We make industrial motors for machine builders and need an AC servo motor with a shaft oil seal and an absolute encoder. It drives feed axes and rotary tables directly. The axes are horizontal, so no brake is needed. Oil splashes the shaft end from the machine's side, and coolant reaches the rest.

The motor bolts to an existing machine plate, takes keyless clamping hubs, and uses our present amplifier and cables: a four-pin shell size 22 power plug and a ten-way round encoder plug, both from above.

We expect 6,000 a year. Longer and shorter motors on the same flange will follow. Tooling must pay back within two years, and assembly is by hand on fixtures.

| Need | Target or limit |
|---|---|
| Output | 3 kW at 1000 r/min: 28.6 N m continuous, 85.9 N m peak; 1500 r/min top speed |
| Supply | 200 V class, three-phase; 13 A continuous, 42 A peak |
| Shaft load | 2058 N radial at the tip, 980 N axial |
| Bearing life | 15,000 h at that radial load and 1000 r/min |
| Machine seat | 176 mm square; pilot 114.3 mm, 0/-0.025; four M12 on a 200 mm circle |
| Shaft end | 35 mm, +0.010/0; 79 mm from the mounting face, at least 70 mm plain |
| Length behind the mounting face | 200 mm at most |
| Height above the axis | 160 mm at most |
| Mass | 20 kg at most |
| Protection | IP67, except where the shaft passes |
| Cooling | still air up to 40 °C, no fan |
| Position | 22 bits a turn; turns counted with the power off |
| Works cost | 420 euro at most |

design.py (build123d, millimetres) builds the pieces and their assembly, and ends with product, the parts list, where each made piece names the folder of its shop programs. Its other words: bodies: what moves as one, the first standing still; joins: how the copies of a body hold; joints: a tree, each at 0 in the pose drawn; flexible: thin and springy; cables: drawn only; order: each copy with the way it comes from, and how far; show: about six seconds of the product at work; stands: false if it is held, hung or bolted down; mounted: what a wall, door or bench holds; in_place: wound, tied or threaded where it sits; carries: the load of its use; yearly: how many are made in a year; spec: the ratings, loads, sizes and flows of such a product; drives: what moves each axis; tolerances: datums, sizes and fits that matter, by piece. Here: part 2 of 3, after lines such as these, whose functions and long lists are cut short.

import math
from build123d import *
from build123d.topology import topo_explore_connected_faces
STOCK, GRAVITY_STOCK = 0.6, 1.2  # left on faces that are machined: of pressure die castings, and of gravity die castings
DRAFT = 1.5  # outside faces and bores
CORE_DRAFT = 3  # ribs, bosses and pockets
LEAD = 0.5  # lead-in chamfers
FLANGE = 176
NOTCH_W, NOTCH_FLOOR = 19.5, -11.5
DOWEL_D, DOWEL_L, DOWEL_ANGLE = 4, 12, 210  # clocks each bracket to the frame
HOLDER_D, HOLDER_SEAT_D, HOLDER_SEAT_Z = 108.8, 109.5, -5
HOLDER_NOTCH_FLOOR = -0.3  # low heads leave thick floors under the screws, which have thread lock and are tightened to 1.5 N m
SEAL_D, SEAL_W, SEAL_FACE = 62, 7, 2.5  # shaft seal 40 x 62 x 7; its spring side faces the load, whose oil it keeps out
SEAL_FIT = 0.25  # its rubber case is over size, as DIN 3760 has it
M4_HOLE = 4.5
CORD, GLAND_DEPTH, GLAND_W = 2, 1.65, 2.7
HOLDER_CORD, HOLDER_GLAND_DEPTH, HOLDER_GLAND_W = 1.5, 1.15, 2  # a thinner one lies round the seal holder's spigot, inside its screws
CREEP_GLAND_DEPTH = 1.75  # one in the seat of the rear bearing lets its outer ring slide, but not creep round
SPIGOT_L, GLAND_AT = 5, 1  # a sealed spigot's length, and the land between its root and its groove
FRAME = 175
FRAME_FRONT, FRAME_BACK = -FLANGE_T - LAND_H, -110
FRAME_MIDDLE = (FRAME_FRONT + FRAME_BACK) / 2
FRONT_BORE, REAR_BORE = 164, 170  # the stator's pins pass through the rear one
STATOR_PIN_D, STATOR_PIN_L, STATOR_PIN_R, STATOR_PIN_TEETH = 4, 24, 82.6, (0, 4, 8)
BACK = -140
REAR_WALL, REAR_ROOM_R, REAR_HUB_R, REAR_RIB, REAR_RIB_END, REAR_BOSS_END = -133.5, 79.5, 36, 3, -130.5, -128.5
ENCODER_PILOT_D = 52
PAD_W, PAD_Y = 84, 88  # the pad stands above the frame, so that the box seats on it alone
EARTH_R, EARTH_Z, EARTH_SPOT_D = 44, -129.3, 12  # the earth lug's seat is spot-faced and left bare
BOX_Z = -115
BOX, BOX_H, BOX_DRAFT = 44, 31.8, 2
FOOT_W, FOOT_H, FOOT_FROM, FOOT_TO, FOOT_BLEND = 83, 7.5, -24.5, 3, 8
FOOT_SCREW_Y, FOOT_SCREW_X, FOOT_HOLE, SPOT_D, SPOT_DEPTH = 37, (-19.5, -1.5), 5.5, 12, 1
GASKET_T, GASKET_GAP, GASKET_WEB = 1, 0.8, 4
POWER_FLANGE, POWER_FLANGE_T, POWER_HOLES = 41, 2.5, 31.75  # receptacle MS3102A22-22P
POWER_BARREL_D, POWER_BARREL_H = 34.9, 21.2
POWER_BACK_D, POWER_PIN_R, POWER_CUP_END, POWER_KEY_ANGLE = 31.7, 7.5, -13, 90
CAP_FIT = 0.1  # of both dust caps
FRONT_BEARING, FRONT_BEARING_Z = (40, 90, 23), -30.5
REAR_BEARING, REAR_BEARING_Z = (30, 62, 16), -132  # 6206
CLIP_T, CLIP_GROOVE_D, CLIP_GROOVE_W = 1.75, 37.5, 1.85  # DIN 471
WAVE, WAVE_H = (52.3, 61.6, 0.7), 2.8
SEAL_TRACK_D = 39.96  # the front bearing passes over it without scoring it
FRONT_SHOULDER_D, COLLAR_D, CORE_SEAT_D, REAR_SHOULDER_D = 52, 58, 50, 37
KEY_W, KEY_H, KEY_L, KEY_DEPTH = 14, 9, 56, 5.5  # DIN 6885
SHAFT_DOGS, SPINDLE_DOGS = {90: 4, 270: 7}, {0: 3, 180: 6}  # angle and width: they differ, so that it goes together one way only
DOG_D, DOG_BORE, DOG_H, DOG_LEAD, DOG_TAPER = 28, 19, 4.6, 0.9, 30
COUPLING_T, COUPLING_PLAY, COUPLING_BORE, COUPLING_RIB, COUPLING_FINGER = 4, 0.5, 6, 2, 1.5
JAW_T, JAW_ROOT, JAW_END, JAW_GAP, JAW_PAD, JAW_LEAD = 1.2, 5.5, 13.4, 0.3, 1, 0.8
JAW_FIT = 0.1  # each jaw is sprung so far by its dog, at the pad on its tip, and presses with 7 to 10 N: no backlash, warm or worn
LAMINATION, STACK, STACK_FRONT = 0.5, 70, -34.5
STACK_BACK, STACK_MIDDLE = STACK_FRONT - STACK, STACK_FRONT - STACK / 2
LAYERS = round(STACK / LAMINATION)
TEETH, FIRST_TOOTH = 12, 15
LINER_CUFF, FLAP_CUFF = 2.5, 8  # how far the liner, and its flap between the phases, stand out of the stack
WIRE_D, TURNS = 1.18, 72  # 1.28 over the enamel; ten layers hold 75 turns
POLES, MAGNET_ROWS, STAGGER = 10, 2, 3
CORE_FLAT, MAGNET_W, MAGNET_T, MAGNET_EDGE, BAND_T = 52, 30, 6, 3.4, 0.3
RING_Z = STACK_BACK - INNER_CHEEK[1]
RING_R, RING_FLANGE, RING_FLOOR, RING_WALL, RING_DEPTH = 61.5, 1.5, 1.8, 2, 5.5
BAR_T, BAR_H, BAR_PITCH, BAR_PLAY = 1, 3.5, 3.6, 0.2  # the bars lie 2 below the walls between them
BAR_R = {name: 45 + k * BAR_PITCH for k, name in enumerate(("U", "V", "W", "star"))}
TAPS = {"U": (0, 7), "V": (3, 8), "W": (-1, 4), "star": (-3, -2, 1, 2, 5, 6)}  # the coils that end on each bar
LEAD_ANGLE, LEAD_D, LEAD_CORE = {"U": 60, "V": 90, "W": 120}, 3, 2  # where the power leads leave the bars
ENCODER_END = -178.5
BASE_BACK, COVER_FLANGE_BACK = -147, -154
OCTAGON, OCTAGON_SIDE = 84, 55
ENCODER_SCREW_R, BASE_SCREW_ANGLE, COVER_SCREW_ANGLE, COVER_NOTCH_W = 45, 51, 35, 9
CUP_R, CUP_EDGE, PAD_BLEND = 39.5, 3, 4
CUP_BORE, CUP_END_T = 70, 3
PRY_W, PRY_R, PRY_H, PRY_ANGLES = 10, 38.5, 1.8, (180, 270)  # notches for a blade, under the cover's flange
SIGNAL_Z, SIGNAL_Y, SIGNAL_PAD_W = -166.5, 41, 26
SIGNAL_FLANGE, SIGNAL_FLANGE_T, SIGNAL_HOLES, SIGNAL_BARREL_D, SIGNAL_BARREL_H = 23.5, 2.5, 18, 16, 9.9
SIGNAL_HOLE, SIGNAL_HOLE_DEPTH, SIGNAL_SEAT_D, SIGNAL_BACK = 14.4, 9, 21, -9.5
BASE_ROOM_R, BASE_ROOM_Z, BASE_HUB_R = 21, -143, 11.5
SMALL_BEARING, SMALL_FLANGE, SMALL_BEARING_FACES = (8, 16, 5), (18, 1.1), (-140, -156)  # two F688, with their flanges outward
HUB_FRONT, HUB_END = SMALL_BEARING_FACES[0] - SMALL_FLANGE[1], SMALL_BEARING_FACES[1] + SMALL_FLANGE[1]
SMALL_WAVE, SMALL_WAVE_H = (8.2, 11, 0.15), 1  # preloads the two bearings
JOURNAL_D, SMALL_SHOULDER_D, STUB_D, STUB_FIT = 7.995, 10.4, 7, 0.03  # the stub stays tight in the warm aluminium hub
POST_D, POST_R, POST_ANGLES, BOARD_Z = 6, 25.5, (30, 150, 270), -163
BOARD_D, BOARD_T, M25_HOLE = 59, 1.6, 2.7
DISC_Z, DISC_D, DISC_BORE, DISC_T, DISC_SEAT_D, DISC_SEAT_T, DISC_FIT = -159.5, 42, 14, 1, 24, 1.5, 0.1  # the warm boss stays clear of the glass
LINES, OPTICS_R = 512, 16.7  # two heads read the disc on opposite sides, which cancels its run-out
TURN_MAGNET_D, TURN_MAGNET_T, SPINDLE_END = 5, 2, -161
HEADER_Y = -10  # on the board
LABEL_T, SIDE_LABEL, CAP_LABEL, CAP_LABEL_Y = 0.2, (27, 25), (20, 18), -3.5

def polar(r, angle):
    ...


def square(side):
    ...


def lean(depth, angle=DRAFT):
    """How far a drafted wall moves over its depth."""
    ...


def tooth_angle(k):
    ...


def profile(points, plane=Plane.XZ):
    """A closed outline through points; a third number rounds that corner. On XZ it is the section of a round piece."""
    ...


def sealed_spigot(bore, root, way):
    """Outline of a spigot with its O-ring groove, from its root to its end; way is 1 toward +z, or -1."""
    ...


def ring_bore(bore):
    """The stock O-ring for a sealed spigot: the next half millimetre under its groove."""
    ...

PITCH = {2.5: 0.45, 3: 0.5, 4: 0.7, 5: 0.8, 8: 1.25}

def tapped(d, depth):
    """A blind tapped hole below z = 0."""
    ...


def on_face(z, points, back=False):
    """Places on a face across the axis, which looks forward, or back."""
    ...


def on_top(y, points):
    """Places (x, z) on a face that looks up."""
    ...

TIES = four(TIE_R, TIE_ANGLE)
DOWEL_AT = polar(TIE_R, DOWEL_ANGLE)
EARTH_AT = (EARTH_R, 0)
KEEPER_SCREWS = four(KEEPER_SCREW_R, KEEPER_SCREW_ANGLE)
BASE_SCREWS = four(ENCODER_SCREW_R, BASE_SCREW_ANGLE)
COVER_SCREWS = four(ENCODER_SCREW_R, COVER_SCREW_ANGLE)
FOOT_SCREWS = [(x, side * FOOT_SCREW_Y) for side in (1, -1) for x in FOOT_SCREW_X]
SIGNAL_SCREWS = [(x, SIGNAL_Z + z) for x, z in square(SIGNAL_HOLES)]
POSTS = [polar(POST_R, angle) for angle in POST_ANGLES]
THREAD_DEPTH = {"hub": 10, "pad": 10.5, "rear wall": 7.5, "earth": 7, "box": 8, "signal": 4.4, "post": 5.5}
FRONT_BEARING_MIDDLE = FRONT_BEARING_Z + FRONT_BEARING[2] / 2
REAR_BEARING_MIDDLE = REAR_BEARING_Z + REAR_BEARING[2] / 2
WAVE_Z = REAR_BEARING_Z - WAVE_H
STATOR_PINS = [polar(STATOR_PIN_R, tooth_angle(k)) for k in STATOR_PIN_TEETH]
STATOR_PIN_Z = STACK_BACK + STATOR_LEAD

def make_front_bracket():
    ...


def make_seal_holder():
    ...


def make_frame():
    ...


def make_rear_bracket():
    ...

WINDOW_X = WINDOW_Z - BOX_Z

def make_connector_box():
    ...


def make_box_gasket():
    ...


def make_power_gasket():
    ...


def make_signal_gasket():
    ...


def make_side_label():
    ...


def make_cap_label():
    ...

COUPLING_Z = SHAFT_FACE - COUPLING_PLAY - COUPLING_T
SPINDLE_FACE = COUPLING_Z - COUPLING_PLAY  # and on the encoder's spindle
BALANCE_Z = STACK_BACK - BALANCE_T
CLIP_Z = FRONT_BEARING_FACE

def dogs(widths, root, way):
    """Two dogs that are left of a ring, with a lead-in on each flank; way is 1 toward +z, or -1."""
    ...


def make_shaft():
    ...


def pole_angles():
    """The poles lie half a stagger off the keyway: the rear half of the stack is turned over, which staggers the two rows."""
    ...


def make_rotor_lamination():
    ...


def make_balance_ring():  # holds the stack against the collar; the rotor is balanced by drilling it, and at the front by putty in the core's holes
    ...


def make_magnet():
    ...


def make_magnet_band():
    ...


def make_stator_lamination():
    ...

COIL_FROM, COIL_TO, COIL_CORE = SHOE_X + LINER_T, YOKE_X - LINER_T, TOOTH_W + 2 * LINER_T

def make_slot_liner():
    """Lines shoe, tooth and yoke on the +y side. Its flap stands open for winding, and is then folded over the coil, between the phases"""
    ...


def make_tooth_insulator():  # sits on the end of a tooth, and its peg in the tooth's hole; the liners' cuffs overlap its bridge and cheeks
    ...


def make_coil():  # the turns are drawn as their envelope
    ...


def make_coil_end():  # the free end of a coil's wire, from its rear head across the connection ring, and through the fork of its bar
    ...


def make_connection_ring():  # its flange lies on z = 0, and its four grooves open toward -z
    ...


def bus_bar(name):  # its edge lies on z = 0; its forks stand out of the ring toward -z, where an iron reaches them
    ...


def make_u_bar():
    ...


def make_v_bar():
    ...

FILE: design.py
def make_w_bar():
    return bus_bar("W")


def make_star_bar():
    return bus_bar("star")


# ---------------------------------------------------------------- Encoder
def octagon():
    a, b = OCTAGON / 2, OCTAGON_SIDE / 2
    return profile([(x, y, 2) for x, y in ((a, b), (b, a), (-b, a), (-a, b), (-a, -b), (-b, -a), (b, -a), (a, -b))], Plane.XY)


def encoder_base_casting():
    face, back, hub_front, hub_end = BACK + STOCK, BASE_BACK - STOCK, HUB_FRONT + STOCK, HUB_END - STOCK
    front, rear, bore = ENCODER_PILOT_D / 2 + STOCK, CUP_BORE / 2 + STOCK, SMALL_BEARING[1] / 2 - STOCK
    with BuildPart() as base:
        extrude(Plane.XY.offset(face) * octagon(), amount=face - back, dir=(0, 0, -1), taper=DRAFT)
        Cylinder(rear - 1, 2 * FRAME, mode=Mode.SUBTRACT)
        revolve(profile([
            (bore, BASE_ROOM_Z), (bore + lean(hub_front - BASE_ROOM_Z), hub_front), (BASE_HUB_R - 1, hub_front), (BASE_HUB_R, BASE_ROOM_Z, 1),
            (BASE_ROOM_R, BASE_ROOM_Z, 1), (BASE_ROOM_R + lean(8.5, CORE_DRAFT), face + SPIGOT_L), (front - lean(SPIGOT_L), face + SPIGOT_L), (front, face),
            (rear, face), (rear, back), (rear - lean(SPIGOT_L), back - SPIGOT_L), (rear - 4.5, back - SPIGOT_L), (rear - 4.5 - lean(SPIGOT_L + STOCK, CORE_DRAFT), BASE_BACK, 1),
            (BASE_HUB_R + lean(hub_end - BASE_BACK, CORE_DRAFT), BASE_BACK, 1), (BASE_HUB_R, hub_end), (bore + lean(hub_end - BASE_ROOM_Z), hub_end)]), Axis.Z)
        with BuildSketch(Plane.XY.offset(BASE_BACK + 1)):  # posts for the board
            with Locations(POSTS):
                Circle(POST_D / 2 + 0.5)
        extrude(amount=BOARD_Z - STOCK - BASE_BACK - 1, taper=DRAFT)
    return base.part


BASE_FRONT_TURNED = [(OCTAGON * 0.62, BACK), *sealed_spigot(ENCODER_PILOT_D, BACK, 1)]
BASE_REAR_TURNED = [(OCTAGON * 0.62, BASE_BACK), *sealed_spigot(CUP_BORE, BASE_BACK, -1)]
SMALL_SEAT_R = SMALL_BEARING[1] / 2 + 0.01
BASE_SEAT_TURNED = [(BASE_HUB_R + 0.5, HUB_FRONT), (SMALL_SEAT_R + 0.3, HUB_FRONT), (SMALL_SEAT_R, HUB_FRONT - 0.3), (SMALL_SEAT_R, HUB_END + 0.3), (SMALL_SEAT_R + 0.3, HUB_END), (BASE_HUB_R + 0.5, HUB_END)]


def make_encoder_base():
    out = BASE_FRONT_TURNED[0][0]
    with BuildPart() as base:
        add(encoder_base_casting())
        revolve(profile([*BASE_FRONT_TURNED, (0, BACK + SPIGOT_L), (0, BACK + 10), (out, BACK + 10)]), Axis.Z, mode=Mode.SUBTRACT)
        revolve(profile([*BASE_REAR_TURNED, (POST_R + 4.5, BASE_BACK - SPIGOT_L), (POST_R + 4.5, BOARD_Z), (out, BOARD_Z)]), Axis.Z, mode=Mode.SUBTRACT)
        revolve(profile([(0, BACK), (BASE_HUB_R + 0.5, BACK), *BASE_SEAT_TURNED, (BASE_HUB_R + 0.5, HUB_END - 2), (0, HUB_END - 2)]), Axis.Z, mode=Mode.SUBTRACT)
        split(bisect_by=Plane.XY.offset(BOARD_Z))
        with Locations(on_face(BOARD_Z, POSTS, back=True)):
            add(tapped(2.5, THREAD_DEPTH["post"]), mode=Mode.SUBTRACT)
        for places, d in ((BASE_SCREWS, M4_HOLE), (COVER_SCREWS, 4)):
            with Locations(places):
                Hole(d / 2, depth=FRAME)
    return base.part


def pry_notches():
    with BuildPart() as notches:
        with BuildSketch(Plane.XY.offset(BASE_BACK + STOCK)):
            with Locations([Rot(0, 0, angle) * Pos(PRY_R, 0) for angle in PRY_ANGLES]):
                RectangleRounded(PRY_W, PRY_W, 1, align=(Align.MIN, Align.CENTER))
        extrude(amount=-STOCK - PRY_H, taper=CORE_DRAFT)
    return notches.part


def encoder_cover_casting():
    face, bore, floor = BASE_BACK + STOCK, CUP_BORE / 2 - STOCK / 2, ENCODER_END + CUP_END_T
    with BuildPart() as cover:
        with BuildSketch(Plane.XY.offset(COVER_FLANGE_BACK)) as cup:  # with the pad for the receptacle, blended in
            Circle(CUP_R)
            Rectangle(SIGNAL_PAD_W, SIGNAL_Y + 0.75, align=(Align.CENTER, Align.MIN))
            fillet(cup.vertices().filter_by_position(Axis.Y, CUP_R / 2, CUP_R), PAD_BLEND)
        extrude(amount=ENCODER_END - COVER_FLANGE_BACK, taper=DRAFT)
        fillet(cover.edges().group_by(Axis.Z)[0].sort_by(Axis.Y)[:-1], CUP_EDGE)
        with BuildSketch(Plane.XY.offset(face)):
            add(octagon())
            with PolarLocations(ENCODER_SCREW_R + 5, 4, BASE_SCREW_ANGLE):  # notches round the base's screws
                SlotCenterToCenter(10, COVER_NOTCH_W, mode=Mode.SUBTRACT)
        extrude(amount=COVER_FLANGE_BACK - face, taper=DRAFT)
        revolve(profile([(0, face), (bore, face), (bore - lean(floor - face), floor, 1.5), (0, floor)]), Axis.Z, mode=Mode.SUBTRACT)
        add(pry_notches(), mode=Mode.SUBTRACT)
    return cover.part


COVER_TURNED = [(CUP_BORE / 2 + LEAD, BASE_BACK), (CUP_BORE / 2, BASE_BACK - 0.8), (CUP_BORE / 2, BASE_BACK - SPIGOT_L - 1), (CUP_BORE / 2 - 1.5, BASE_BACK - SPIGOT_L - 1)]


def make_encoder_cover():
    with BuildPart() as cover:
        add(encoder_cover_casting())
        split(bisect_by=Plane.XY.offset(BASE_BACK), keep=Keep.BOTTOM)
        revolve(profile([*COVER_TURNED, (CUP_BORE / 2 - 1.5, BASE_BACK)]), Axis.Z, mode=Mode.SUBTRACT)
        with Locations((0, SIGNAL_Y, COVER_FLANGE_BACK)):
            Box(OCTAGON, 5, OCTAGON, align=(Align.CENTER, Align.MIN, Align.MAX), mode=Mode.SUBTRACT)
        with Locations(on_top(SIGNAL_Y, [(0, SIGNAL_Z)])):
            CounterBoreHole(SIGNAL_HOLE / 2, SIGNAL_SEAT_D / 2, GASKET_GAP, depth=SIGNAL_HOLE_DEPTH)
        with Locations(on_top(SIGNAL_Y, SIGNAL_SCREWS)):
            add(tapped(2.5, THREAD_DEPTH["signal"]), mode=Mode.SUBTRACT)
        with Locations(COVER_SCREWS):
            Hole(M4_HOLE / 2, depth=FRAME)
    return cover.part


DISC_HUB_Z = SMALL_BEARING_FACES[1] - SMALL_WAVE_H  # the hub stops on the spindle's shoulder, and so sets the wave washer


def spindle_outline():
    """From the rim of its flange to the magnet's pocket. A push on the dogs goes through the shoulder and the front bearing's flange into the base."""
    r, shoulder, stub, face = JOURNAL_D / 2, SMALL_SHOULDER_D / 2, (STUB_D + STUB_FIT) / 2, SMALL_BEARING_FACES[0]
    return [(DOG_D / 2, face + LEAD), (shoulder, face + LEAD), (shoulder, face), (r, face), (r, DISC_HUB_Z + 0.3), (r - 0.1, DISC_HUB_Z), (stub, DISC_HUB_Z), (stub, SPINDLE_END + LEAD), (stub - 0.3, SPINDLE_END)]


def make_encoder_spindle():
    pocket = (TURN_MAGNET_D + 0.1) / 2
    with BuildPart() as spindle:
        revolve(profile([(0, SPINDLE_FACE), (DOG_D / 2, SPINDLE_FACE), *spindle_outline(), (pocket, SPINDLE_END), (pocket, SPINDLE_END + TURN_MAGNET_T), (0, SPINDLE_END + TURN_MAGNET_T)]), Axis.Z)
        add(dogs(SPINDLE_DOGS, SPINDLE_FACE, 1))
    return spindle.part


def disc_hub_outline():
    """From the end of the boss that guides the code disc, to the face that bears on the wave washer."""
    boss, rim, nose = (DISC_BORE - DISC_FIT) / 2, DISC_SEAT_D / 2, SMALL_WAVE[1] / 2 + 0.5
    return [(boss - 0.3, SPINDLE_END), (boss, SPINDLE_END + 0.3), (boss, DISC_Z), (rim, DISC_Z), (rim, DISC_Z + DISC_SEAT_T), (nose, DISC_Z + DISC_SEAT_T), (nose, DISC_HUB_Z)]


def make_disc_hub():
    with BuildPart() as hub:
        revolve(profile([(STUB_D / 2, SPINDLE_END), *disc_hub_outline(), (STUB_D / 2, DISC_HUB_Z)]), Axis.Z)
    return hub.part


def make_coupling():
    """The cross of an Oldham coupling: four forks of two springy jaws, whose greased pads slide on the dogs"""
    widths = SHAFT_DOGS | SPINDLE_DOGS
    with BuildPart() as cross:
        with BuildSketch() as outline:
            Rectangle(2 * JAW_ROOT, 2 * JAW_ROOT)
            with PolarLocations(0, 2, 45, 180):  # ribs keep the dogs out of the corners between the forks
                Rectangle(2 * JAW_END, COUPLING_RIB)
            Rectangle(COUPLING_FINGER, DOG_BORE - 0.8)  # two fingers keep it in the middle between the shaft's dogs
            with Locations([Rot(0, 0, angle) * Pos(0, side * (width / 2 + JAW_GAP + JAW_T / 2)) for angle, width in widths.items() for side in (1, -1)]):
                Rectangle(JAW_END, JAW_T, align=(Align.MIN, Align.CENTER))
            fillet([v for v in outline.vertices() if math.hypot(v.X, v.Y) < DOG_BORE / 2 - 1], 0.3)
        extrude(amount=COUPLING_T)
        for angle, width in widths.items():
            for side in (1, -1):
                jaw, pad = side * (width / 2 + JAW_GAP), side * (width / 2 - JAW_FIT)
                section = profile([(jaw, 0), (pad, JAW_LEAD), (pad, COUPLING_T - JAW_LEAD), (jaw, COUPLING_T)], Plane.YZ.offset(JAW_END - JAW_PAD))
                extrude(Rot(0, 0, angle) * section, amount=JAW_PAD, dir=polar(1, angle))
        Cylinder(COUPLING_BORE / 2 + 1.5, COUPLING_T + COUPLING_PLAY, align=(Align.CENTER, Align.CENTER, Align.MIN))  # stops on the shaft
        Hole(COUPLING_BORE / 2)
    return cross.part


def make_encoder_board():
    with BuildPart() as board:
        with BuildSketch():
            Circle(BOARD_D / 2)
            with Locations(POSTS):
                Circle(M25_HOLE / 2, mode=Mode.SUBTRACT)
        extrude(amount=BOARD_T)
    return board.part


# ---------------------------------------------------------------- Bought parts
def make_screw(d, length, washers=0, head="cap"):
    """ISO 4762 socket cap, DIN 6912 low head or JIS B 1111 pan head. With a captive spring washer, or a plain one under that, z = 0 is the lowest washer's face."""
    washer, pan = washers_t(d, washers), head == "pan"
    head_d, head_h = HEADS[head][d]
    r, top, tip = head_d / 2, washer + head_h, washer - length
    under = [(r, 0), (r, washer - 0.2), (r - 0.4, washer - 0.1), (r, washer)] if washers else [(r, 0)]
    if washers == 2:
        under[:1] = [(d, 0), (d, PLAIN_T[d]), (r - 0.4, PLAIN_T[d]), (r, PLAIN_T[d] + 0.2)]
    crown = [(r, top, 0.5 * head_h)] if pan else [(r, top - 0.09 * d), (r - 0.09 * d, top)]
    with BuildPart() as part:
        revolve(profile([(0, tip), (0.39 * d, tip), (d / 2, tip + 0.11 * d), (d / 2, 0), *under, *crown, (0, top)]), Axis.Z)
        with BuildSketch(Plane.XY.offset(top)):
            if pan:
                with PolarLocations(0, 2, 0, 180):
                    Rectangle(1.1 * d, 0.25 * d)
            else:
                RegularPolygon({3: 2.5, 4: 3, 5: 4, 8: 6}[d] / 2, 6, major_radius=False)
        extrude(amount=-0.55 * head_h, mode=Mode.SUBTRACT)
    return part.part


WASHER_T, PLAIN_T = {2.5: 0.6, 3: 0.7, 4: 1, 5: 1.2, 8: 2}, {4: 0.8, 5: 1}  # spring washers, pressed flat; plain washers
HEADS = {"cap": {3: (5.5, 3), 4: (7, 4), 5: (8.5, 5), 8: (13, 8)}, "low": {4: (7, 2.8)}, "pan": {2.5: (4.5, 1.7), 4: (7, 2.6)}}  # diameter and height
SCREWS = {  # thread, length, captive washers, head
    "Front screw": (8, 25, 0, "cap"), "Rear screw": (8, 50, 0, "cap"), "Keeper screw": (4, 12, 0, "low"), "Box screw": (5, 18, 2, "cap"), "Power screw": (3, 10, 1, "cap"),
    "Base screw": (4, 14, 1, "cap"), "Cover screw": (4, 15, 2, "pan"), "Earth screw": (4, 8, 1, "pan"), "Small screw": (2.5, 6, 1, "pan")}


def washers_t(d, washers):
    return sum(table[d] for table in (WASHER_T, PLAIN_T)[:washers])


TOOTHED_T = 0.5


def make_toothed_washer():  # its twisted teeth are drawn flat
    with BuildPart() as washer:
        with BuildSketch():
            Circle(8 / 2)
            Circle(4.3 / 2, mode=Mode.SUBTRACT)
            with PolarLocations(8 / 2, 8):
                Rectangle(1.8, 1.2, mode=Mode.SUBTRACT)
        extrude(amount=TOOTHED_T)
    return washer.part


def make_spring_washer():
    with BuildPart() as washer:
        Cylinder(12.7 / 2, WASHER_T[8], align=(Align.CENTER, Align.CENTER, Align.MIN))
        Hole(8.1 / 2)
        with Locations(Location((12.7 / 2, 0, WASHER_T[8] / 2), (30, 0, 0))):  # the slanting split
            Box(12.7 / 2, 0.34, 8, mode=Mode.SUBTRACT)
    return washer.part


def make_dowel(d, length):
    with BuildPart() as dowel:
        Cylinder(d / 2, length, align=(Align.CENTER, Align.CENTER, Align.MIN))
        chamfer(dowel.edges().filter_by(GeomType.CIRCLE), 0.4)
    return dowel.part


def make_o_ring(bore, cord=CORD):
    with BuildPart() as ring:
        Torus((bore + cord) / 2, cord / 2)
    return ring.part


def ball_track(size):
    """Radius of the balls' circle, and of a ball."""
    bore, outside, _ = size
    return (bore + outside) / 4, 0.15 * (outside - bore)


def make_inner_ring(size):
    (bore, _, width), (track, ball) = size, ball_track(size)
    r, land, edge = bore / 2, track - 0.6 * ball, width / 18
    with BuildPart() as ring:
        revolve(profile([(r + edge, 0), (land, 0), (land, width), (r + edge, width), (r, width - edge), (r, edge)]), Axis.Z)
        with Locations((0, 0, width / 2)):
            Torus(track, ball + 0.02, mode=Mode.SUBTRACT)
    return ring.part


def make_outer_ring(size, flange=None):
    """With the two seals, and the balls drawn as the ring that they sweep."""
    (_, outside, width), (track, ball) = size, ball_track(size)
    r, lip, land, edge, seal = outside / 2, track - 0.6 * ball + 0.03, track + 0.7 * ball, width / 18, width / 9
    with BuildPart() as ring:
        revolve(profile([(lip, edge), (land, edge), (land, 0), (r - edge, 0), (r, edge), (r, width - edge), (r - edge, width), (land, width), (land, width - edge), (lip, width - edge),
                         (lip, width - seal), (land, width - seal), (land, seal), (lip, seal)]), Axis.Z)
        with Locations((0, 0, width / 2)):
            Torus(track, ball)
        if flange:
            revolve(profile([(land, 0), (flange[0] / 2, 0), (flange[0] / 2, flange[1]), (land, flange[1])]), Axis.Z)
    return ring.part


def make_oil_seal():  # its air side lies on z = 0
    r, h, w = SEAL_TRACK_D / 2, (SEAL_D + SEAL_FIT - SEAL_TRACK_D) / 2, SEAL_W
    case = [(0.93, 0), (1, 0.1), (1, 0.9), (0.93, 1), (0.76, 1), (0.72, 0.95), (0.72, 0.28)]
    lips = [(0.3, 0.28), (0.25, 0.42), (0.3, 0.56), (0.4, 0.6), (0.4, 0.72), (0.3, 0.76), (0.36, 0.88), (0.3, 0.95), (0.23, 0.95), (0, 0.72), (0.2, 0.28), (0.2, 0.2), (0, 0.1), (0, 0.04), (0.22, 0),
            (0.4, 0), (0.45, 0.1), (0.65, 0.1), (0.7, 0)]
    with BuildPart() as seal:
        revolve(profile([(r + a * h, b * w) for a, b in case] + [(r + a * w, b * w) for a, b in lips]), Axis.Z)
    return seal.part


def make_circlip():
    inner, lug, back, gap, wide = CLIP_GROOVE_D / 2, 6, 4.4, 5.6, 5
    with BuildPart() as ring:
        with BuildSketch():
            with Locations((0, 0.2 * back)):
                Circle(inner + 0.8 * back)
            with Locations((0, -0.6 * inner)):
                Rectangle(gap + 2 * wide, inner + lug, align=(Align.CENTER, Align.MAX))
            Circle(inner + lug, mode=Mode.INTERSECT)
            Circle(inner, mode=Mode.SUBTRACT)
            Rectangle(gap, inner + 2 * lug, align=(Align.CENTER, Align.MAX), mode=Mode.SUBTRACT)
            with Locations([(side * (gap + wide) / 2, -inner - 2.8) for side in (1, -1)]):
                Circle(2.5 / 2, mode=Mode.SUBTRACT)
        extrude(amount=CLIP_T)
    return ring.part


def make_wave_washer(size, height):
    *diameters, thickness = size
    wave = (height - thickness) / 2
    edges = [Edge.make_spline([(*polar(d / 2, a), wave + wave * math.cos(math.radians(3 * a))) for a in range(0, 360, 10)], periodic=True) for d in diameters]
    with BuildPart() as washer:
        extrude(Face.make_surface_from_curves(*edges), amount=thickness, dir=(0, 0, 1))
    return washer.part


def make_key():
    with BuildPart() as key:
        with BuildSketch():
            SlotOverall(KEY_L, KEY_W)
        extrude(amount=KEY_H)
        chamfer(key.faces().sort_by(Axis.Z)[0].edges() + key.faces().sort_by(Axis.Z)[-1].edges(), 0.5)
    return key.part


# Insert 22-22: seen from the plug, pins A, B, C and D follow clockwise from the key
POWER_PINS = {name: polar(POWER_PIN_R, POWER_KEY_ANGLE - 45 - 90 * k) for k, name in enumerate(("U", "V", "W", "earth"))}


def make_power_receptacle():  # its flange lies on z = 0
    with BuildPart() as receptacle:
        with BuildSketch():
            RectangleRounded(POWER_FLANGE, POWER_FLANGE, 4)
            with Locations(square(POWER_HOLES)):
                Circle(3.2 / 2, mode=Mode.SUBTRACT)
        extrude(amount=POWER_FLANGE_T)
        r = POWER_BARREL_D / 2
        revolve(profile([(0, -6), (POWER_BACK_D / 2, -6), (POWER_BACK_D / 2, 0), (r - 0.6, 0), (r - 0.6, 5.5), (r, 6), (r, POWER_BARREL_H - 1), (r - 1, POWER_BARREL_H), (r - 2, POWER_BARREL_H), (r - 2, 5), (0, 5)]), Axis.Z)
        with BuildSketch(Plane.XY.offset(POWER_CUP_END)):  # four size 8 contacts with solder cups
            with Locations(list(POWER_PINS.values())):
                Circle(2.8)
        extrude(amount=-POWER_CUP_END)
        with BuildSketch():
            with Locations(list(POWER_PINS.values())):
                Circle(1.8)
        extrude(amount=POWER_BARREL_H - 3)
        with Locations(Rot(0, 0, POWER_KEY_ANGLE) * Pos(r - 2.3, 0, 5)):  # the key
            Box(2, 2.4, POWER_BARREL_H - 6, align=(Align.CENTER, Align.CENTER, Align.MIN))
    return receptacle.part


def make_signal_receptacle():  # its flange lies on z = 0
    with BuildPart() as receptacle:
        with BuildSketch() as flange:
            Rectangle(SIGNAL_FLANGE, SIGNAL_FLANGE)
            chamfer(flange.vertices(), 2)
            with Locations(square(SIGNAL_HOLES)):
                Circle(M25_HOLE / 2, mode=Mode.SUBTRACT)
        extrude(amount=SIGNAL_FLANGE_T)
        r = SIGNAL_BARREL_D / 2
        revolve(profile([(0, SIGNAL_BACK), (r - 1, SIGNAL_BACK), (r - 1, 0), (r, 0), (r, SIGNAL_BARREL_H - LEAD), (r - LEAD, SIGNAL_BARREL_H), (r - 1.5, SIGNAL_BARREL_H), (r - 1.5, 3), (0, 3)]), Axis.Z)
        with BuildSketch():
            with Locations([(2.6 * (k - (count - 1) / 2), y) for y, count in ((2.6, 3), (0, 4), (-2.6, 3)) for k in range(count)]):
                Circle(0.5)
        extrude(amount=SIGNAL_BARREL_H - 2)
        with Locations((0, r - 1.7, 3)):  # the key
            Box(1.5, 1.2, SIGNAL_BARREL_H - 4, align=(Align.CENTER, Align.CENTER, Align.MIN))
    return receptacle.part


def dust_cap(barrel, skirt, brim):
    """Its inner face lies on z = 0, and its skirt is tight on the barrel."""
    r, wall = (barrel - CAP_FIT) / 2, 1.2
    with BuildPart() as cap:
        revolve(profile([(0, 0), (r, 0), (r, -skirt), (r + wall, -skirt), (r + wall, 0), (brim / 2, 0), (brim / 2, wall, 0.5), (r + wall, wall), (r + 0.8, wall - 0.4), (0, wall - 0.4)]), Axis.Z)
    return cap.part


def make_power_cap():
    return dust_cap(POWER_BARREL_D, 14, 44)


def make_signal_cap():
    return dust_cap(SIGNAL_BARREL_D, 7, 24.5)


LUG_T, LUG_TUBE, LUG_END = 0.8, 4.2, 14


def make_earth_lug():  # the wire leaves along +x
    with BuildPart() as lug:
        with BuildSketch():
            Circle(4)
            Rectangle(LUG_END - 6, LUG_TUBE, align=(Align.MIN, Align.CENTER))
            Circle(4.3 / 2, mode=Mode.SUBTRACT)
        extrude(amount=LUG_T)
        with BuildSketch(Plane.YZ.offset(LUG_END)):
            with Locations((0, LUG_TUBE / 2 + 0.1)):
                Circle(LUG_TUBE / 2 - 0.1)
        extrude(amount=-7)
    return lug.part


def make_code_disc():  # its chrome tracks are too fine to draw
    with BuildPart() as disc:
        Cylinder(DISC_D / 2, DISC_T, align=(Align.CENTER, Align.CENTER, Align.MIN))
        Hole(DISC_BORE / 2)
    return disc.part


def make_turn_magnet():
    with BuildPart() as magnet:
        Cylinder(TURN_MAGNET_D / 2, TURN_MAGNET_T, align=(Align.CENTER, Align.CENTER, Align.MIN))
        chamfer(magnet.edges().filter_by(GeomType.CIRCLE), 0.2)
    return magnet.part


HEADER, PLUG, PLUG_OUT, WAYS, WAY_PITCH = (10.8, 4.2, 4.3), (8.8, 5.6, 2.8), 4.5, 6, 1.25

def plug_outline(play=0.0):
    """Across the plug, with the rib that keys it."""
    with BuildSketch(Plane.XZ.offset(-PLUG_OUT)) as outline:
        with Locations((0, HEADER[2] / 2)):
            Rectangle(PLUG[0] + play, PLUG[2] + play)
        with Locations((2, (HEADER[2] + PLUG[2]) / 2)):
            Rectangle(1 + play, 0.6 + play)
    return outline.sketch


def make_header():  # its mouth looks to +y
    with BuildPart() as header:
        Box(*HEADER, align=(Align.CENTER, Align.CENTER, Align.MIN))
        extrude(plug_outline(-0.04), amount=PLUG[1], dir=(0, -1, 0), mode=Mode.SUBTRACT)
    return header.part


def make_plug():
    with BuildPart() as plug:
        extrude(plug_outline(), amount=PLUG[1], dir=(0, -1, 0))
    return plug.part


# ---------------------------------------------------------------- Places
AXIS_H = FLANGE / 2
MOTOR = Plane(origin=(0, 0, AXIS_H), x_dir=(0, 1, 0), z_dir=(1, 0, 0)).location
BOX_AT = Pos(BOX_Z, 0, AXIS_H + PAD_Y)
POWER_AT = BOX_AT * Pos(0, 0, BOX_H)
SIGNAL_AT = Pos(SIGNAL_Z, 0, AXIS_H + SIGNAL_Y)
BOARD_AT = MOTOR * Pos(0, 0, BOARD_Z) * Rot(0, 180, 0)
LUG_AT = MOTOR * Pos(*EARTH_AT, EARTH_Z + TOOTHED_T)
GLAND_MIDDLE = GLAND_AT + GLAND_W / 2
BAR_Z = RING_Z - RING_FLANGE + RING_DEPTH
CREEP_RING = REAR_BEARING[1] + 2 * (CREEP_GLAND_DEPTH - CORD)
ROW = STACK / MAGNET_ROWS


def at(z, angle=0):
    return MOTOR * Pos(0, 0, z) * Rot(0, 0, angle)


def seated(z, points, back=False):
    return [MOTOR * place for place in on_face(z, points, back)]


def rotor_layer(k):
    z = STACK_FRONT - (k + 1) * LAMINATION
    return at(z) if k < LAYERS / 2 else at(z + LAMINATION) * Rot(0, 180, 0)


if __name__ == "__main__":
    stator_lamination, rotor_lamination, liner, insulator, coil, magnet = make_stator_lamination(), make_rotor_lamination(), make_slot_liner(), make_tooth_insulator(), make_coil(), make_magnet()
    screws = {name: make_screw(*size) for name, size in SCREWS.items()}
    washer, dowel, side_label, small_inner, small_outer = make_spring_washer(), make_dowel(DOWEL_D, DOWEL_L), make_side_label(), make_inner_ring(SMALL_BEARING), make_outer_ring(SMALL_BEARING, SMALL_FLANGE)
    coil_end, small_bearings = make_coil_end(), [at(SMALL_BEARING_FACES[0]) * Rot(180, 0, 0), at(SMALL_BEARING_FACES[1])]
    teeth, stator_pin = [tooth_angle(k) for k in range(TEETH)], make_dowel(STATOR_PIN_D, STATOR_PIN_L)
    assembly = Compound(children=[
        MOTOR * make_front_bracket(),  # Front bracket-1
        MOTOR * make_seal_holder(),  # Seal holder-1
        MOTOR * make_frame(),  # Frame-1
        MOTOR * make_rear_bracket(),  # Rear bracket-1
        at(SEAL_FACE - SEAL_W) * make_oil_seal(),  # Oil seal-1
        at(HOLDER_SEAT_Z - HOLDER_GLAND_W / 2) * make_o_ring(FRONT_BEARING[1], HOLDER_CORD),  # Holder O-ring-1
        at(FRAME_FRONT - GLAND_MIDDLE) * make_o_ring(ring_bore(FRONT_BORE)),  # Front O-ring-1
        at(FRAME_BACK + GLAND_MIDDLE) * make_o_ring(ring_bore(REAR_BORE)),  # Rear O-ring-1
        at(BACK + GLAND_MIDDLE) * make_o_ring(ring_bore(ENCODER_PILOT_D)),  # Base O-ring-1
        at(BASE_BACK - GLAND_MIDDLE) * make_o_ring(ring_bore(CUP_BORE)),  # Cover O-ring-1
        at(REAR_BEARING_MIDDLE) * make_o_ring(CREEP_RING),  # Bearing O-ring-1
        *[at(z - DOWEL_L / 2) * Pos(DOWEL_AT) * dowel for z in (FRAME_FRONT, FRAME_BACK)],  # Dowel
        *[place * washer for place in seated(NOTCH_FLOOR, TIES) + seated(BACK, TIES, back=True)],  # Spring washer
        *[place * screws["Front screw"] for place in seated(NOTCH_FLOOR + WASHER_T[8], TIES)],  # Front screw
        *[place * screws["Rear screw"] for place in seated(BACK - WASHER_T[8], TIES, back=True)],  # Rear screw
        *[place * screws["Keeper screw"] for place in seated(HOLDER_NOTCH_FLOOR, KEEPER_SCREWS)],  # Keeper screw
        MOTOR * make_shaft(),  # Shaft-1
        MOTOR * Plane(origin=(0, CORE_SEAT_D / 2 - KEY_DEPTH, STACK_MIDDLE), x_dir=(0, 0, 1), z_dir=(0, 1, 0)).location * make_key(),  # Key-1
        *[rotor_layer(k) * rotor_lamination for k in range(LAYERS)],  # Rotor lamination
        at(BALANCE_Z) * make_balance_ring(),  # Balance ring-1
        *[at(STACK_FRONT - (row + 1) * ROW, angle - row * STAGGER) * Pos(CORE_FLAT, 0) * magnet for row in range(MAGNET_ROWS) for angle in pole_angles()],  # Magnet
        at(STACK_BACK) * make_magnet_band(),  # Magnet band-1
        at(FRONT_BEARING_Z) * make_inner_ring(FRONT_BEARING),  # Front bearing inner ring-1
        at(FRONT_BEARING_Z) * make_outer_ring(FRONT_BEARING),  # Front bearing outer ring-1
        at(REAR_BEARING_Z) * make_inner_ring(REAR_BEARING),  # Rear bearing inner ring-1
        at(REAR_BEARING_Z) * make_outer_ring(REAR_BEARING),  # Rear bearing outer ring-1
        at(CLIP_Z) * make_circlip(),  # Circlip-1
        at(WAVE_Z) * make_wave_washer(WAVE, WAVE_H),  # Wave washer-1
        *[at(STACK_FRONT - (k + 1) * LAMINATION, angle) * stator_lamination for angle in teeth for k in range(LAYERS)],  # Stator lamination
        *[place * stator_pin for place in seated(STATOR_PIN_Z, STATOR_PINS)],  # Stator pin
        *[at(STACK_MIDDLE, angle) * Rot(turn, 0, 0) * liner for angle in teeth for turn in (0, 180)],  # Slot liner
        *[place * insulator for angle in teeth for place in (at(STACK_FRONT, angle), at(STACK_BACK, angle) * Rot(180, 0, 0))],  # Tooth insulator
        *[at(STACK_MIDDLE, angle) * coil for angle in teeth],  # Coil
        *[at(0, angle) * coil_end for angle in teeth],  # Coil end
        at(RING_Z) * make_connection_ring(),  # Connection ring-1
        at(BAR_Z) * make_u_bar(),  # U bar-1
        at(BAR_Z) * make_v_bar(),  # V bar-1
        at(BAR_Z) * make_w_bar(),  # W bar-1
        at(BAR_Z) * make_star_bar(),  # Star bar-1
        LUG_AT * Pos(0, 0, -TOOTHED_T) * make_toothed_washer(),  # Toothed washer-1
        LUG_AT * make_earth_lug(),  # Earth lug-1
        LUG_AT * Pos(0, 0, LUG_T) * screws["Earth screw"],  # Earth screw-1
        BOX_AT * make_connector_box(),  # Connector box-1
        BOX_AT * Pos(WINDOW_X, 0, (GASKET_GAP - GASKET_T) / 2) * make_box_gasket(),  # Box gasket-1
        *[BOX_AT * place * screws["Box screw"] for place in on_face(FOOT_H - SPOT_DEPTH, FOOT_SCREWS)],  # Box screw
        POWER_AT * Pos(0, 0, -(GASKET_GAP + GASKET_T) / 2) * make_power_gasket(),  # Power gasket-1
        POWER_AT * make_power_receptacle(),  # Power receptacle-1
        *[POWER_AT * place * screws["Power screw"] for place in on_face(POWER_FLANGE_T, square(POWER_HOLES))],  # Power screw
        POWER_AT * Pos(0, 0, POWER_BARREL_H) * make_power_cap(),  # Power cap-1
        at(COUPLING_Z) * make_coupling(),  # Coupling-1
        MOTOR * make_encoder_base(),  # Encoder base-1
        *[place * screws["Base screw"] for place in seated(BASE_BACK, BASE_SCREWS, back=True)],  # Base screw
        *[place * small_inner for place in small_bearings],  # Encoder bearing inner ring
        *[place * small_outer for place in small_bearings],  # Encoder bearing outer ring
        MOTOR * make_encoder_spindle(),  # Encoder spindle-1
        at(DISC_HUB_Z) * make_wave_washer(SMALL_WAVE, SMALL_WAVE_H),  # Encoder wave washer-1
        MOTOR * make_disc_hub(),  # Disc hub-1
        at(DISC_Z - DISC_T) * make_code_disc(),  # Code disc-1
        at(SPINDLE_END) * make_turn_magnet(),  # Turn magnet-1
        BOARD_AT * make_encoder_board(),  # Encoder board-1
        BOARD_AT * Pos(0, HEADER_Y, BOARD_T) * make_header(),  # Header-1
        BOARD_AT * Pos(0, HEADER_Y, BOARD_T) * make_plug(),  # Plug-1
        *[place * screws["Small screw"] for place in seated(BOARD_Z - BOARD_T, POSTS, back=True)],  # Small screw
        MOTOR * make_encoder_cover(),  # Encoder cover-1
        *[place * screws["Cover screw"] for place in seated(COVER_FLANGE_BACK, COVER_SCREWS, back=True)],  # Cover screw
        SIGNAL_AT * Pos(0, 0, -(GASKET_GAP + GASKET_T) / 2) * make_signal_gasket(),  # Signal gasket-1
        SIGNAL_AT * make_signal_receptacle(),  # Signal receptacle-1
        *[SIGNAL_AT * place * screws["Small screw"] for place in on_face(SIGNAL_FLANGE_T, square(SIGNAL_HOLES))],  # Small screw
        SIGNAL_AT * Pos(0, 0, SIGNAL_BARREL_H) * make_signal_cap(),  # Signal cap-1
        *[Pos(FRAME_MIDDLE, side * FRAME / 2, AXIS_H) * Rot(-90 * side, 0, 0) * side_label for side in (-1, 1)],  # Side label
        at(ENCODER_END - LABEL_T) * Pos(0, CAP_LABEL_Y) * make_cap_label(),  # Cap label-1
    ])


# ---------------------------------------------------------------- Product
def world(x, y, z):
    """A point of the motor's frame, in the product's."""
    return [z, x, y + AXIS_H]


def way(x, y, z):
    return [z, x, y]


def copies(name, count, first=1):
    return [f"{name}-{k}" for k in range(first, first + count)]


def made(name, material, finish, **more):
    return {name: {"folder": name.lower().replace(" ", "_"), "material": material, "finish": finish, **more}}


def bought_screw(name):
    d, length, washers, head = SCREWS[name]
    washer = washers_t(d, washers)
    if head == "low":
        sold_as = f"low head socket cap screw DIN 6912 M{d} x {length}, 8.8, thread lock"
    elif washer:
        sold_as = f"SEMS {'pan head' if head == 'pan' else 'socket cap'} screw M{d} x {length} with captive {'spring washer' if washers == 1 else 'spring and plain washers'}"
    else:
        return {"bought": f"ISO4762 M{d}x{length}", "finish": "zinc steel"}
    return {"bought": sold_as, "material": "zinc steel", "finish": "zinc steel",
            "threads": [{"male": True, "d": d, "pitch": PITCH[d], "from": [0, 0, min(0, washer - length + 2 * d + 12)], "to": [0, 0, washer - length]}]}


def bought_bearing(name, size, inner_grams, outer_grams):
    return {f"{name} {ring} ring": {"bought": size, "material": "bearing steel 100Cr6", "finish": "bright steel", "grams": grams} for ring, grams in (("inner", inner_grams), ("outer", outer_grams))}


def bought_o_ring(bore, cord=CORD):
    return {"bought": f"ORING {bore:g}x{cord}", "material": "rubber NBR", "finish": "black rubber"}


def limited(d, z, limits):
    """A round face, drawn at d, with its least and its greatest size."""
    return {"at": [d / 2, 0, z], "size": [round(limit - d, 3) for limit in limits]}


def lead(d, colour, *points):
    return {"d": d, "finish": f"{colour} plastic" if colour != "copper" else colour, "through": [["stator", list(point), list(heading)] for point, heading in points]}


def coil_link(k):
    """The wire runs on from a coil to its neighbour, which is wound the other way."""
    r, between = (COIL_FROM + COIL_TO) / 2 + 1.5, tooth_angle(k + 0.5)
    return lead(WIRE_D, "copper", *[(world(*polar(r, between + turn), STACK_BACK - FLAP_CUFF - 1), way(*polar(1, between + 90), 0)) for turn in (-1.8, 1.8)])


def power_cup(name):
    return (POWER_AT * Pos(*POWER_PINS[name], POWER_CUP_END)).position


LEAD_Z, LEAD_BEND, EARTH_RUN_R, SIGNAL_LOOP_R, SIGNAL_LOOP_Z = -128.8, 10, 75.5, 22, -171.5


def bend(start, heading, turn, z_from, z_to):
    """Points along a bend of a power lead, with its heading at each; a positive turn is anticlockwise."""
    side, steps, points = math.copysign(90, turn), math.ceil(abs(turn) / 30), []
    centre, rise = Vector(start) + Vector(polar(LEAD_BEND, heading + side)), (z_to - z_from) / 2
    for k in range(steps + 1):
        now, (fall, climb) = heading + turn * k / steps, polar(rise, 180 * k / steps)
        points.append((world(*(centre + Vector(*polar(LEAD_BEND, now - side), z_from + rise - fall))), way(*polar(LEAD_BEND * abs(turn) / 180, now), climb)))
    return points


def to_cup(name, x):
    """Up through the window, and in an S to a solder cup."""
    window, cup = Vector(world(x, REAR_ROOM_R + 3, LEAD_Z)), power_cup(name)
    across = (cup - window).normalized()
    return (window, UP), ((window + cup) / 2, 2 * across.Z * across - Vector(UP)), (cup, UP)


def phase_lead(name, colour, turn, out):
    """From its fork, between its posts, round a loop over the coil heads, and up at x = out. The loop pays out when the receptacle is lifted to be soldered."""
    angle, z = LEAD_ANGLE[name], RING_Z - RING_FLANGE - LEAD_D / 2
    fork = (world(*polar(BAR_R[name] + BAR_T / 2, angle), z), way(*polar(1, angle), 0))
    return lead(LEAD_D, colour, fork, *bend(polar(RING_R, angle), angle, turn, z, LEAD_Z), *to_cup(name, out))


def earth_lead(out):
    """From the lug, with the same slack, along the wall of the rear bracket."""
    z = EARTH_Z + TOOTHED_T + LUG_TUBE / 2
    return lead(LEAD_D, "green", (world(EARTH_R + LUG_END, 0, z), way(1, 0, 0)), *bend((EARTH_RUN_R - LEAD_BEND - 1, 0), 0, 98, z, z + 2),
                *bend(polar(EARTH_RUN_R, 26), 116, 360, z + 2, LEAD_Z), (world(*polar(EARTH_RUN_R, 55), LEAD_Z), way(*polar(1, 145), 0)),
                (world(out + LEAD_BEND + 1, REAR_ROOM_R - LEAD_BEND + 1, LEAD_Z), way(*polar(1, 175), 0)), *to_cup("earth", out))


def signal_wire(k, colour):
    """From way k + 1 of the plug, once round behind the board, to the receptacle: the cover can be laid aside while it is plugged in."""
    x, y, r = (k - (WAYS - 1) / 2) * WAY_PITCH, HEADER_Y + PLUG_OUT, SIGNAL_LOOP_R
    loop = [(r / 2, r / 2 - x, 0), (r - x, 0, -90), (0, x - r, 180), (x - r, 0, 90)]
    return lead(0.9, colour, (world(x, y, BOARD_Z - BOARD_T - HEADER[2] / 2), UP), *[(world(a, b, SIGNAL_LOOP_Z), way(*polar(1, heading), 0)) for a, b, heading in loop],
                (world(x, SIGNAL_Y + SIGNAL_BACK, SIGNAL_Z), UP))


def put(names, heading, travel):
    return {"put": [names] if isinstance(names, str) else names, "from": heading, "travel": travel}


def tooth_steps(k):
    """A tooth is stacked, lined, capped at both ends and wound on its own."""
    sideways = polar(1, tooth_angle(k) + 90)
    return [*[put(name, BACKWARD, 10) for name in TOOTH_STACKS[k]],
            put(f"Slot liner-{2 * k + 1}", way(*sideways, 0), 30), put(f"Slot liner-{2 * k + 2}", way(-sideways[0], -sideways[1], 0), 30),
            put(f"Tooth insulator-{2 * k + 1}", FORWARD, 15), put(f"Tooth insulator-{2 * k + 2}", BACKWARD, 15), {"put": [f"Coil-{k + 1}"], "in_place": "wound"}]


FORWARD, BACKWARD, UP = [1, 0, 0], [-1, 0, 0], [0, 0, 1]
TOOTH_STACKS = [copies("Stator lamination", LAYERS, k * LAYERS + 1) for k in range(TEETH)]
ROTOR_STACK, MAGNETS = copies("Rotor lamination", LAYERS), copies("Magnet", POLES * MAGNET_ROWS)
STATOR_PIN_COPIES = copies("Stator pin", len(STATOR_PINS))
BARS = ["U bar-1", "V bar-1", "W bar-1", "Star bar-1"]
WIRE = f"enamelled copper wire {WIRE_D} mm, class 180, 6.5 A"
RATED_TORQUE, PEAK_TORQUE, TOP_SPEED = 28.6, 85.9, 1500  # N m at 13 A and 42 A; r/min

product = {
    "name": "AC servo motor, 3 kW, 1000 r/min, 176 mm flange",
    "yearly": 6000,
    "pieces": {
        **made("Front bracket", "aluminium A356", "bright aluminium", inside="black paint"),
        **made("Seal holder", "aluminium A380", "cast aluminium"),
        **made("Frame", "aluminium 6063-T6", "black paint"),
        **made("Rear bracket", "aluminium A356", "black paint"),
        **made("Connector box", "aluminium A356", "black paint"),
        **made("Box gasket", "rubber NBR", "black rubber"),
        **made("Power gasket", "rubber NBR", "black rubber"),
        **made("Signal gasket", "rubber NBR", "black rubber"),
        **made("Shaft", "steel C45", "bright steel"),
        **made("Rotor lamination", "electrical steel M400-50A", "steel"),
        **made("Balance ring", "structural steel S355", "steel"),
        **made("Stator lamination", "electrical steel M400-50A", "steel"),
        **made("Slot liner", "PET", "#efe6c8 plastic"),  # polyester film between polyester fleece, class F
        **made("Tooth insulator", "PPS-GF40", "#e6d7b0 plastic"),
        **made("Connection ring", "PPS-GF40", "#e6d7b0 plastic"),
        **made("U bar", "copper", "copper"),
        **made("V bar", "copper", "copper"),
        **made("W bar", "copper", "copper"),
        **made("Star bar", "copper", "copper"),
        **made("Coupling", "PPS-GF40", "#e6d7b0 plastic", flexible=True),  # a sliding grade, with PTFE
        **made("Encoder base", "aluminium A380", "black paint"),
        **made("Encoder cover", "aluminium A380", "#262626 paint"),
        **made("Encoder spindle", "stainless steel 303", "stainless steel"),
        **made("Disc hub", "aluminium 6061-T6", "bright aluminium"),
        **made("Encoder board", "FR4", "green"),
        **made("Side label", "PET", "white plastic"),
        **made("Cap label", "PET", "white plastic"),
        "Coil": {"bought": f"{WIRE}, {TURNS} turns", "material": "copper", "finish": "copper", "grams": 154},
        "Coil end": {"bought": WIRE, "material": "copper", "finish": "copper", "grams": 0.2},
        "Magnet": {"bought": f"NdFeB N42UH magnet, crowned, {MAGNET_W} x {ROW:g} x {MAGNET_T}", "material": "sintered NdFeB", "finish": "nickel", "grams": 40.5},
        "Magnet band": {"bought": "glass yarn banding in epoxy", "material": "glass fibre", "finish": "#d9cf9f plastic", "grams": 15},
        **bought_bearing("Front bearing", "ball bearing 6308-2RS, 40 x 90 x 23", 215, 415),
        **bought_bearing("Rear bearing", "ball bearing 6206-2RS, 30 x 62 x 16", 70, 130),
        **bought_bearing("Encoder bearing", "flanged ball bearing F688-2Z, 8 x 16 x 5, flange 18 x 1.1", 1.3, 3),
        "Oil seal": {"bought": "rotary shaft seal 40 x 62 x 7, type AS, nbr", "material": "rubber", "finish": "black rubber", "grams": 27.1},
        "Circlip": {"bought": "shaft circlip DIN 471 40 x 1.75, groove 37.5 x 1.85", "material": "spring steel", "finish": "blackened spring steel", "grams": 6, "flexible": True},
        "Wave washer": {"bought": "wave spring washer for bearing 6206, 61.6 x 52.3 x 0.7, three waves, free height 4.5, 120 N at 2.8", "material": "spring steel", "finish": "bright steel", "grams": 4.6},
        "Encoder wave washer": {"bought": "wave spring washer 11 x 8.2 x 0.15, three waves, free height 1.4, 10 N at 1", "material": "spring steel", "finish": "bright steel", "grams": 0.05},
        "Key": {"bought": "parallel key DIN6885 A 14 x 9 x 56, steel C45", "material": "steel C45", "finish": "bright steel", "grams": 52.4},
        "Holder O-ring": bought_o_ring(FRONT_BEARING[1], HOLDER_CORD),
        "Front O-ring": bought_o_ring(ring_bore(FRONT_BORE)),
        "Rear O-ring": bought_o_ring(ring_bore(REAR_BORE)),
        "Base O-ring": bought_o_ring(ring_bore(ENCODER_PILOT_D)),
        "Cover O-ring": bought_o_ring(ring_bore(CUP_BORE)),
        "Bearing O-ring": bought_o_ring(CREEP_RING),
        "Dowel": {"bought": f"ISO2338 {DOWEL_D}x{DOWEL_L}"},
        "Stator pin": {"bought": f"ISO2338 {STATOR_PIN_D}x{STATOR_PIN_L}"},
        "Toothed washer": {"bought": "toothed lock washer M4, DIN 6797 A, 4.3 x 8 x 0.5", "material": "zinc steel", "finish": "zinc steel", "grams": 0.1},
        "Spring washer": {"bought": "spring lock washer M8, DIN 7980, square section, 8.1 x 12.7 x 2", "material": "zinc steel", "finish": "zinc steel", "grams": 1},
        **{name: bought_screw(name) for name in SCREWS},
        "Power receptacle": {"bought": "power receptacle MS3102A22-22P, 4 pins, 46 A, 500 V", "material": "aluminium", "finish": "black paint", "grams": 62},
        "Signal receptacle": {"bought": "encoder receptacle CMV1-R10P, 10 pins, 3 A", "material": "zinc", "finish": "nickel", "grams": 18},
        "Power cap": {"bought": "dust cap for shell size 22", "material": "LDPE", "finish": "#e3e6ea plastic", "grams": 3},
        "Signal cap": {"bought": "dust cap 16 mm", "material": "LDPE", "finish": "#e3e6ea plastic", "grams": 1},
        "Earth lug": {"bought": "bare ring terminal 2.5 mm2, M4", "material": "copper, tinned", "finish": "tin", "grams": 1.2},
        "Code disc": {"bought": f"reflective code disc, chrome on glass, {DISC_D} x {DISC_BORE} x {DISC_T}, {LINES} lines and an absolute track", "material": "glass", "finish": "chrome", "grams": 3.1},
        "Turn magnet": {"bought": f"NdFeB N35H disc magnet, diametrically magnetised, {TURN_MAGNET_D} x {TURN_MAGNET_T}", "material": "sintered NdFeB", "finish": "nickel", "grams": 0.3},
        "Header": {"bought": "JST GH header, 6 ways, side entry, 1 A", "material": "PA6", "finish": "#efe9d8 plastic", "grams": 0.3},
        "Plug": {"bought": "JST GH plug, 6 ways, keyed, 1 A", "material": "PA6", "finish": "white plastic", "grams": 0.2},
    },
    "bodies": {
        "stator": ["Front bracket-1"],
        "rotor": ["Shaft-1", "Key-1", *ROTOR_STACK, "Balance ring-1", *MAGNETS, "Magnet band-1", "Front bearing inner ring-1", "Rear bearing inner ring-1", "Circlip-1",
                  "Coupling-1", "Encoder spindle-1", *copies("Encoder bearing inner ring", 2), "Encoder wave washer-1", "Disc hub-1", "Code disc-1", "Turn magnet-1"],
    },
    "joins": [
        # the laminations carry a bonding varnish
        *[[a, b, "glue"] for stack in (*TOOTH_STACKS, ROTOR_STACK) for a, b in zip(stack, stack[1:])],
        # the wound teeth are laser-welded into a ring, in the notches of the outer rim; each seam runs down the stack and is listed at its first sheet
        *[[TOOTH_STACKS[k - 1][0], TOOTH_STACKS[k][0], "weld"] for k in range(TEETH)],
        # the hot frame is shrunk over the whole ring, and a retaining compound for 180 C fills the joint; it is listed as a bond at each tooth's middle sheet
        *[[stack[LAYERS // 2], "Frame-1", "glue"] for stack in TOOTH_STACKS],
        # the same compound takes up the play of the pins; the rear bracket's spigot covers their ends
        *[[name, "Frame-1", "glue"] for name in STATOR_PIN_COPIES],
        # impregnating varnish bonds the winding
        *[[f"{name}-{2 * k + n}", f"Coil-{k + 1}", "glue"] for k in range(TEETH) for name in ("Slot liner", "Tooth insulator") for n in (1, 2)],
        *[[f"Tooth insulator-{2 * k + n}", TOOTH_STACKS[k][end], "glue"] for k in range(TEETH) for n, end in ((1, 0), (2, -1))],
        *[["Connection ring-1", f"Tooth insulator-{2 * k + 2}", "glue"] for k in range(TEETH)],
        *[[bar, "Connection ring-1", "glue"] for bar in BARS],
        # each coil's end is stripped, laid in its fork, pinched and soldered; the power leads are joined to their forks in the same way
        *[[f"Coil end-{k % TEETH + 1}", bar, "solder"] for bar, coils in zip(BARS, TAPS.values()) for k in coils],
        # each magnet is bonded to all the sheets under it, and is listed at the middle one
        *[[name, ROTOR_STACK[(2 * (k // POLES) + 1) * LAYERS // 4], "glue"] for k, name in enumerate(MAGNETS)],
        ["Magnet band-1", "Magnet-1", "tie"],
        [ROTOR_STACK[0], "Shaft-1", "glue"],  # the whole stack is bonded to its seat
        ["Balance ring-1", "Shaft-1", "press"],
        ["Key-1", "Shaft-1", "press"],
        ["Front bearing inner ring-1", "Shaft-1", "press"],
        ["Rear bearing inner ring-1", "Shaft-1", "press"],
        ["Oil seal-1", "Seal holder-1", "press"],
        *[[name, "Frame-1", "press"] for name in copies("Dowel", 2)],
        *[[name, "Encoder base-1", "glue"] for name in copies("Encoder bearing outer ring", 2)],
        *[["Coupling-1", name, "clamp"] for name in ("Shaft-1", "Encoder spindle-1")],
        ["Disc hub-1", "Encoder spindle-1", "press"],
        ["Code disc-1", "Disc hub-1", "glue"],  # centred optically, and bonded on its face with an elastic adhesive
        ["Turn magnet-1", "Encoder spindle-1", "glue"],
        ["Header-1", "Encoder board-1", "solder"],
        ["Plug-1", "Header-1", "press"],  # its contacts grip and a latch holds it; the latch is not drawn
        ["Power cap-1", "Power receptacle-1", "press"],
        ["Signal cap-1", "Signal receptacle-1", "press"],
        *[[name, "Frame-1", "glue"] for name in copies("Side label", 2)],
        ["Cap label-1", "Encoder cover-1", "glue"],
    ],
    "joints": [{"name": "shaft", "type": "hinge", "on": "stator", "moves": "rotor", "at": world(0, 0, FRONT_BEARING_MIDDLE), "axis": FORWARD}],
    "drives": [{"joint": "shaft", "by": ["Coil-1", "Magnet-1"], "rated": RATED_TORQUE, "peak": PEAK_TORQUE, "speed": TOP_SPEED * 6, "brake": False}],
    # Power: three phases of 200 V, 13 A rated and 42 A peak, come from the amplifier to pins A (U), B (V) and C (W) of the power receptacle. A 2.5 mm2 lead runs from
    #   each to its bar. Each bar feeds two pairs of coils in parallel, which end on the star bar. Pin D is earthed to the rear bracket.
    #   The leads have ETFE insulation and glass sleeves. Fuse and overload protection are the amplifier's.
    # Encoder: 5 V, 0.12 A, the serial pair, the 3.6 V battery (50 uA) and the shield come to the signal receptacle, and by six wires and a keyed plug to the board.
    #   Ways 1 to 6 of the plug: 5 V red, ground black, the pair blue and white, battery orange, shield green.
    #   The board makes 3.3 V, and carries the two read heads, each with its own regulated LED, the two turn sensors, and a TVS array on the serial pair.
    # There is no brake and no fan; the stop circuit (safe torque off) is in the amplifier.
    "cables": [
        *[coil_link(k) for k in range(0, TEETH, 2)],
        phase_lead("U", "red", -290, 3), phase_lead("V", "white", 360, -1), phase_lead("W", "black", 315, -8), earth_lead(7.5),
        *[signal_wire(k, colour) for k, colour in enumerate(("red", "black", "blue", "white", "orange", "green"))],
    ],
    "order": [
        *[{"group": f"tooth {k + 1}", "steps": tooth_steps(k)} for k in range(TEETH)],
        {"group": "stator", "steps": [*[put(f"@tooth {k + 1}", BACKWARD, 110) for k in range(TEETH)], put("Connection ring-1", BACKWARD, 20), put(BARS, BACKWARD, 20),
                                      put(copies("Coil end", TEETH), BACKWARD, 10)]},
        {"group": "front", "steps": [
            {"put": ["Front bracket-1"]}, put(["Front bearing inner ring-1", "Front bearing outer ring-1"], FORWARD, 40), put("Holder O-ring-1", FORWARD, 15),
            put("Seal holder-1", FORWARD, 15), put(copies("Keeper screw", 4), FORWARD, 25), put("Front O-ring-1", BACKWARD, 20)]},
        {"group": "rotor", "steps": [
            {"put": ["Shaft-1"]}, put("Key-1", UP, 20), *[put(name, BACKWARD, 115) for name in ROTOR_STACK], put("Balance ring-1", BACKWARD, 40),
            *[put(name, way(*polar(1, pole_angles()[k % POLES] - k // POLES * STAGGER), 0), 15) for k, name in enumerate(MAGNETS)],
            {"put": ["Magnet band-1"], "in_place": "wound"}, put(["Rear bearing inner ring-1", "Rear bearing outer ring-1"], BACKWARD, 30),
            # the front bearing is pressed on by its inner ring, and the circlip is set, through the bore of the seal holder
            put("@front", FORWARD, 120), put("Circlip-1", FORWARD, 95), put("Oil seal-1", FORWARD, 90)]},
        {"group": "rear", "steps": [
            {"put": ["Rear bracket-1"]}, put("Toothed washer-1", FORWARD, 35), put("Earth lug-1", FORWARD, 35), put("Earth screw-1", FORWARD, 40),
            put("Wave washer-1", FORWARD, 35), put("Bearing O-ring-1", FORWARD, 25), put("Rear O-ring-1", FORWARD, 15)]},
        {"group": "encoder", "steps": [
            {"put": ["Encoder base-1"]}, *[put([f"Encoder bearing inner ring-{k}", f"Encoder bearing outer ring-{k}"], side, 25) for k, side in ((1, FORWARD), (2, BACKWARD))],
            put("Encoder spindle-1", FORWARD, 30), put("Encoder wave washer-1", BACKWARD, 15), put("Disc hub-1", BACKWARD, 15), put("Code disc-1", BACKWARD, 15), put("Turn magnet-1", BACKWARD, 15),
            put("Encoder board-1", BACKWARD, 15), put("Header-1", BACKWARD, 15), put(copies("Small screw", 3), BACKWARD, 15), put("Base O-ring-1", FORWARD, 15), put("Cover O-ring-1", BACKWARD, 30)]},
        {"group": "cover", "steps": [{"put": ["Encoder cover-1"]}, put("Signal gasket-1", UP, 10), put("Signal receptacle-1", UP, 20), put(copies("Small screw", 4, 4), UP, 15)]},
        # the pins go in while the frame is hot, and clock the stator
        {"put": ["Frame-1"]}, put("@stator", BACKWARD, 100), put(STATOR_PIN_COPIES, BACKWARD, 45), put("Dowel-1", FORWARD, 15), put("Dowel-2", BACKWARD, 15),
        # the rotor rides in between two centres, the rear one on a mandrel through the stator, so that its magnets cannot pull it against the bore
        put("@rotor", FORWARD, 130), put(copies("Spring washer", 4), FORWARD, 20), put(copies("Front screw", 4), FORWARD, 40),
        put("@rear", BACKWARD, 45), put(copies("Spring washer", 4, 5), BACKWARD, 15), put(copies("Rear screw", 4), BACKWARD, 60),
        put("Box gasket-1", UP, 10), put("Connector box-1", UP, 20), put(copies("Box screw", 4), UP, 25),
